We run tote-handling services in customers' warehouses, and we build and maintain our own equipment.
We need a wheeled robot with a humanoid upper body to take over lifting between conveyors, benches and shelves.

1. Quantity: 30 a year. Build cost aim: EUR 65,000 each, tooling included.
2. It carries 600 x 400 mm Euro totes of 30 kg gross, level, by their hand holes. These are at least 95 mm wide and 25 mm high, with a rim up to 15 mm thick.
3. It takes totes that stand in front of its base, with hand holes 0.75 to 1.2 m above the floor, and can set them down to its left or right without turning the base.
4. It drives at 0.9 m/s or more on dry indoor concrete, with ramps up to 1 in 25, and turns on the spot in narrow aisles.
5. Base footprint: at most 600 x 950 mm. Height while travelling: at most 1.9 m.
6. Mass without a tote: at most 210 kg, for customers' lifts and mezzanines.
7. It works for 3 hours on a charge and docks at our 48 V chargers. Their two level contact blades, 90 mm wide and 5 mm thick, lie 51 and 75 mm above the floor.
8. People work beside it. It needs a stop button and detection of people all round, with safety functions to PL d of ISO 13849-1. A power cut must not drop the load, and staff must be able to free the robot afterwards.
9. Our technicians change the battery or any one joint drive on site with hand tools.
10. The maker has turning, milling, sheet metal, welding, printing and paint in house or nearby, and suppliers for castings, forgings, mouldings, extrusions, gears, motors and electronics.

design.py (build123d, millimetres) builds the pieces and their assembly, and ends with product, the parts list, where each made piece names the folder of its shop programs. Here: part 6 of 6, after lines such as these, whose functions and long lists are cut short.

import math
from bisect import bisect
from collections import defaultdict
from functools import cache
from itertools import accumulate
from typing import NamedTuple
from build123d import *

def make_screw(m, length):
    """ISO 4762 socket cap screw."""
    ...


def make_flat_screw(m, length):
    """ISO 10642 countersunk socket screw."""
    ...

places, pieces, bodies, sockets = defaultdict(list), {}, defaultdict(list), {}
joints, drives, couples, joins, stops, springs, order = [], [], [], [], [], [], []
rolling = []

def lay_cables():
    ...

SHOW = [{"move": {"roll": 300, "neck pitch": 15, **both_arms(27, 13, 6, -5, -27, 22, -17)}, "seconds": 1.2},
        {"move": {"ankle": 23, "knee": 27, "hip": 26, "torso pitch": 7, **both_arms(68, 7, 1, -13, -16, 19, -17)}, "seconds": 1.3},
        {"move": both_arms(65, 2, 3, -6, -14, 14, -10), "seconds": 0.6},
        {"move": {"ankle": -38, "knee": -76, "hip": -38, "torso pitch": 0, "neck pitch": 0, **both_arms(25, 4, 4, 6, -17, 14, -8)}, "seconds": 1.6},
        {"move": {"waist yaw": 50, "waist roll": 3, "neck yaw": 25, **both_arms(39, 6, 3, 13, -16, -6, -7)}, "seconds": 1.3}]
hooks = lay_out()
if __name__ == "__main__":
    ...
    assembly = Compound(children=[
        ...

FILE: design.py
        *[at * make_screw(8, 20) for at in places["Screw M8x20"]],  # Screw M8x20
        *[at * make_screw(8, 22) for at in places["Screw M8x22"]],  # Screw M8x22
        *[at * make_screw(8, 70) for at in places["Screw M8x70"]],  # Screw M8x70
        *[at * make_flat_screw(10, 30) for at in places["Flat screw M10x30"]],  # Flat screw M10x30
        *[at * make_screw(10, 30) for at in places["Screw M10x30"]],  # Screw M10x30
        *[at * make_screw(10, 40) for at in places["Screw M10x40"]],  # Screw M10x40
        *[at * make_screw(10, 45) for at in places["Screw M10x45"]],  # Screw M10x45
    ])

    product = {
        "name": "Wheeled heavy-duty humanoid with a folding leg",
        "yearly": 30,
        "pieces": pieces,
        "bodies": dict(bodies),
        "joins": joins,
        "joints": joints,
        "drives": drives,
        "couples": couples,
        "stops": stops,
        "springs": springs,
        # The full load is carried with the hooks up to 620 ahead of the wheels, where a tote clears the base, or 480 to the side. With the castors trailing inward and
        # both wheel springs pushing, 190 N m are then left forward and 100 to the side before a castor line lets go; standing empty, 200 are left to the rear.
        # It travels with the hooks 270 ahead, within every drive's rating. At full reach the ankle bears its rating, and torso pitch and shoulder pitch 1.3 to 1.4 times
        # theirs for the seconds of a pick: that is under their gears' limits for mean load (281 and 140 N m), and the windings' thermistors limit the time.
        # The controller keeps the centre of mass over the castors, and so bars the leg stretched far forward: the robot would tip at 885 N m on the ankle, whose two modules give 1200.
        "tools": hooks,
        # Each foot and the torso's frame are screwed up and squared once; their dowel holes are then reamed through the plate into both pieces, and the sets are marked.
        "tolerances": {"together": [["Foot plate left", "Foot lug"], ["Foot plate right", "Foot lug"], ["Torso plate", "Torso bar"], ["Torso plate", "Shoulder ring"], ["Torso plate", "Neck plate"]]},
        "rolls": {"along": [0, -1, 0], "wheels": rolling},
        # Rails, all from the battery (48 V 30 Ah, 100 A peak; a plug and two 16 mm2 leads) through the power unit's 100 A fuse and precharge, each with a fuse of its own:
        #   48 V drives, behind two contactors in series   two chains (2 x 2.5 mm2, 30 A fuses) and two wheel drivers (2 x 1.5 mm2, 20 A fuses): 100 A together
        #   48 V SAFE, behind two safety relays in series  one 0.5 mm2 core in each chain and wheel lead, 7.5 A fuse each: gate drivers and brake coils. All coils together take
        #                                                  5.9 A for the 0.2 s that they need to open, and 1.5 A while their boards hold them at half the voltage
        #   48 V LOGIC, not cut by a stop                  one 0.5 mm2 core in each chain and wheel lead, 5 A fuse each: joint controllers, encoders, CAN, and the chest computer
        #   24 V, 10 A fuse                                base computer, safety controller, contactor and relay coils, the three scanners, main switch, release and reset buttons
        #   12 V and 5 V, from the chest computer          head camera and wrist cameras, over their coax; inertial sensor
        #   pack socket, 10 A fuse                         SAFE, LOGIC and 24 V when the battery is flat; diodes keep the pack off the drives and the battery
        # The base computer shares out the current, so that no chain draws over 25 A (1.2 kW; lifting the full load with the leg takes 0.8 kW).
        # Each module's motor, thermistor and brake are wired to its own driver board, which also carries both encoders (size 14 to 20: 10 A peak; size 25 to 40: 28 A peak in the phases).
        # Every lead is 48 V, return, SAFE, LOGIC and a CAN FD pair, as thin-wall ETFE cores in a braid: 6 across with 2.5 mm2, 5 with 1.5, 4 with 0.75 and 3.5 with 0.5.
        # At each module sits a Y with the board's own fuse (7.5 A; 15 A on size 25 to 40), two short tails to its keyed plugs, and sockets for the next lead.
        # So the harness parts at every joint, and a lead's two slim plugs (6.6 across at most in arms and neck) go through a bore one after the other. The Ys are left out
        #   left chain    left ankle, knee and hip, waist yaw, waist roll
        #   right chain   right ankle, knee and hip, and on through the waist loop to the chest computer's fused outlets
        #   outlets       torso pitch, 15 A; neck yaw and neck pitch, 5 A; each arm's seven modules, 15 A (1.5 mm2, and 7.5 A from the shoulder roll's Y on); one coax to each camera
        # Each board keeps its bus time by a 20 MHz oscillator. A bus has 120 ohm in the computer that drives it, and at its far end on the last board, whose solder jumper is closed:
        # waist roll, neck pitch, torso pitch and both wrist yaws. The chest computer ends the right chain.
        # Each hub motor's phases, encoder and brake run to its wheel driver. The chopper in the power unit feeds the braking resistor.
        # The safety controller uses 14 of its 16 inputs: stop button 2, three scanners 2 each, release button 2, the base computer's watchdog 1, reset button 1,
        # and the mirror contacts of the contactors 1 and of the SAFE relays 1. It doesn't close again while a contact is stuck, nor after the stop button without a reset.
        # A scanner's warning field only slows the robot. Its protective field, the stop button and the watchdog give a category 1 stop: the instant outputs have the base computer
        # and the wheel drivers ramp down (wheels at 1 m/s2, joints in 0.3 s), and each brake closes at standstill while its motor still holds. After 1.2 s the timed outputs drop
        # the contactors and the SAFE relays: no gate can switch and no brake can open, whatever the firmware does. The fields allow for that time. LOGIC stays on, so nothing reboots.
        # While the release button is held it closes the SAFE relays alone. With no drive power, the wheels' brakes then open, or that of the one joint that is chosen,
        # once its driver has shorted the motor through the lower transistors, whose gates SAFE feeds.
        "cables": lay_cables(),
        "order": order,
        "show": SHOW,
        "spec": {"grams": 183000, "volts": 48, "watts": 450, "run_hours": 3, "loads": [{"on": hook["on"], "at": hook["at"], "newtons": 150, "way": [0, 0, -1]} for hook in hooks]},
    }
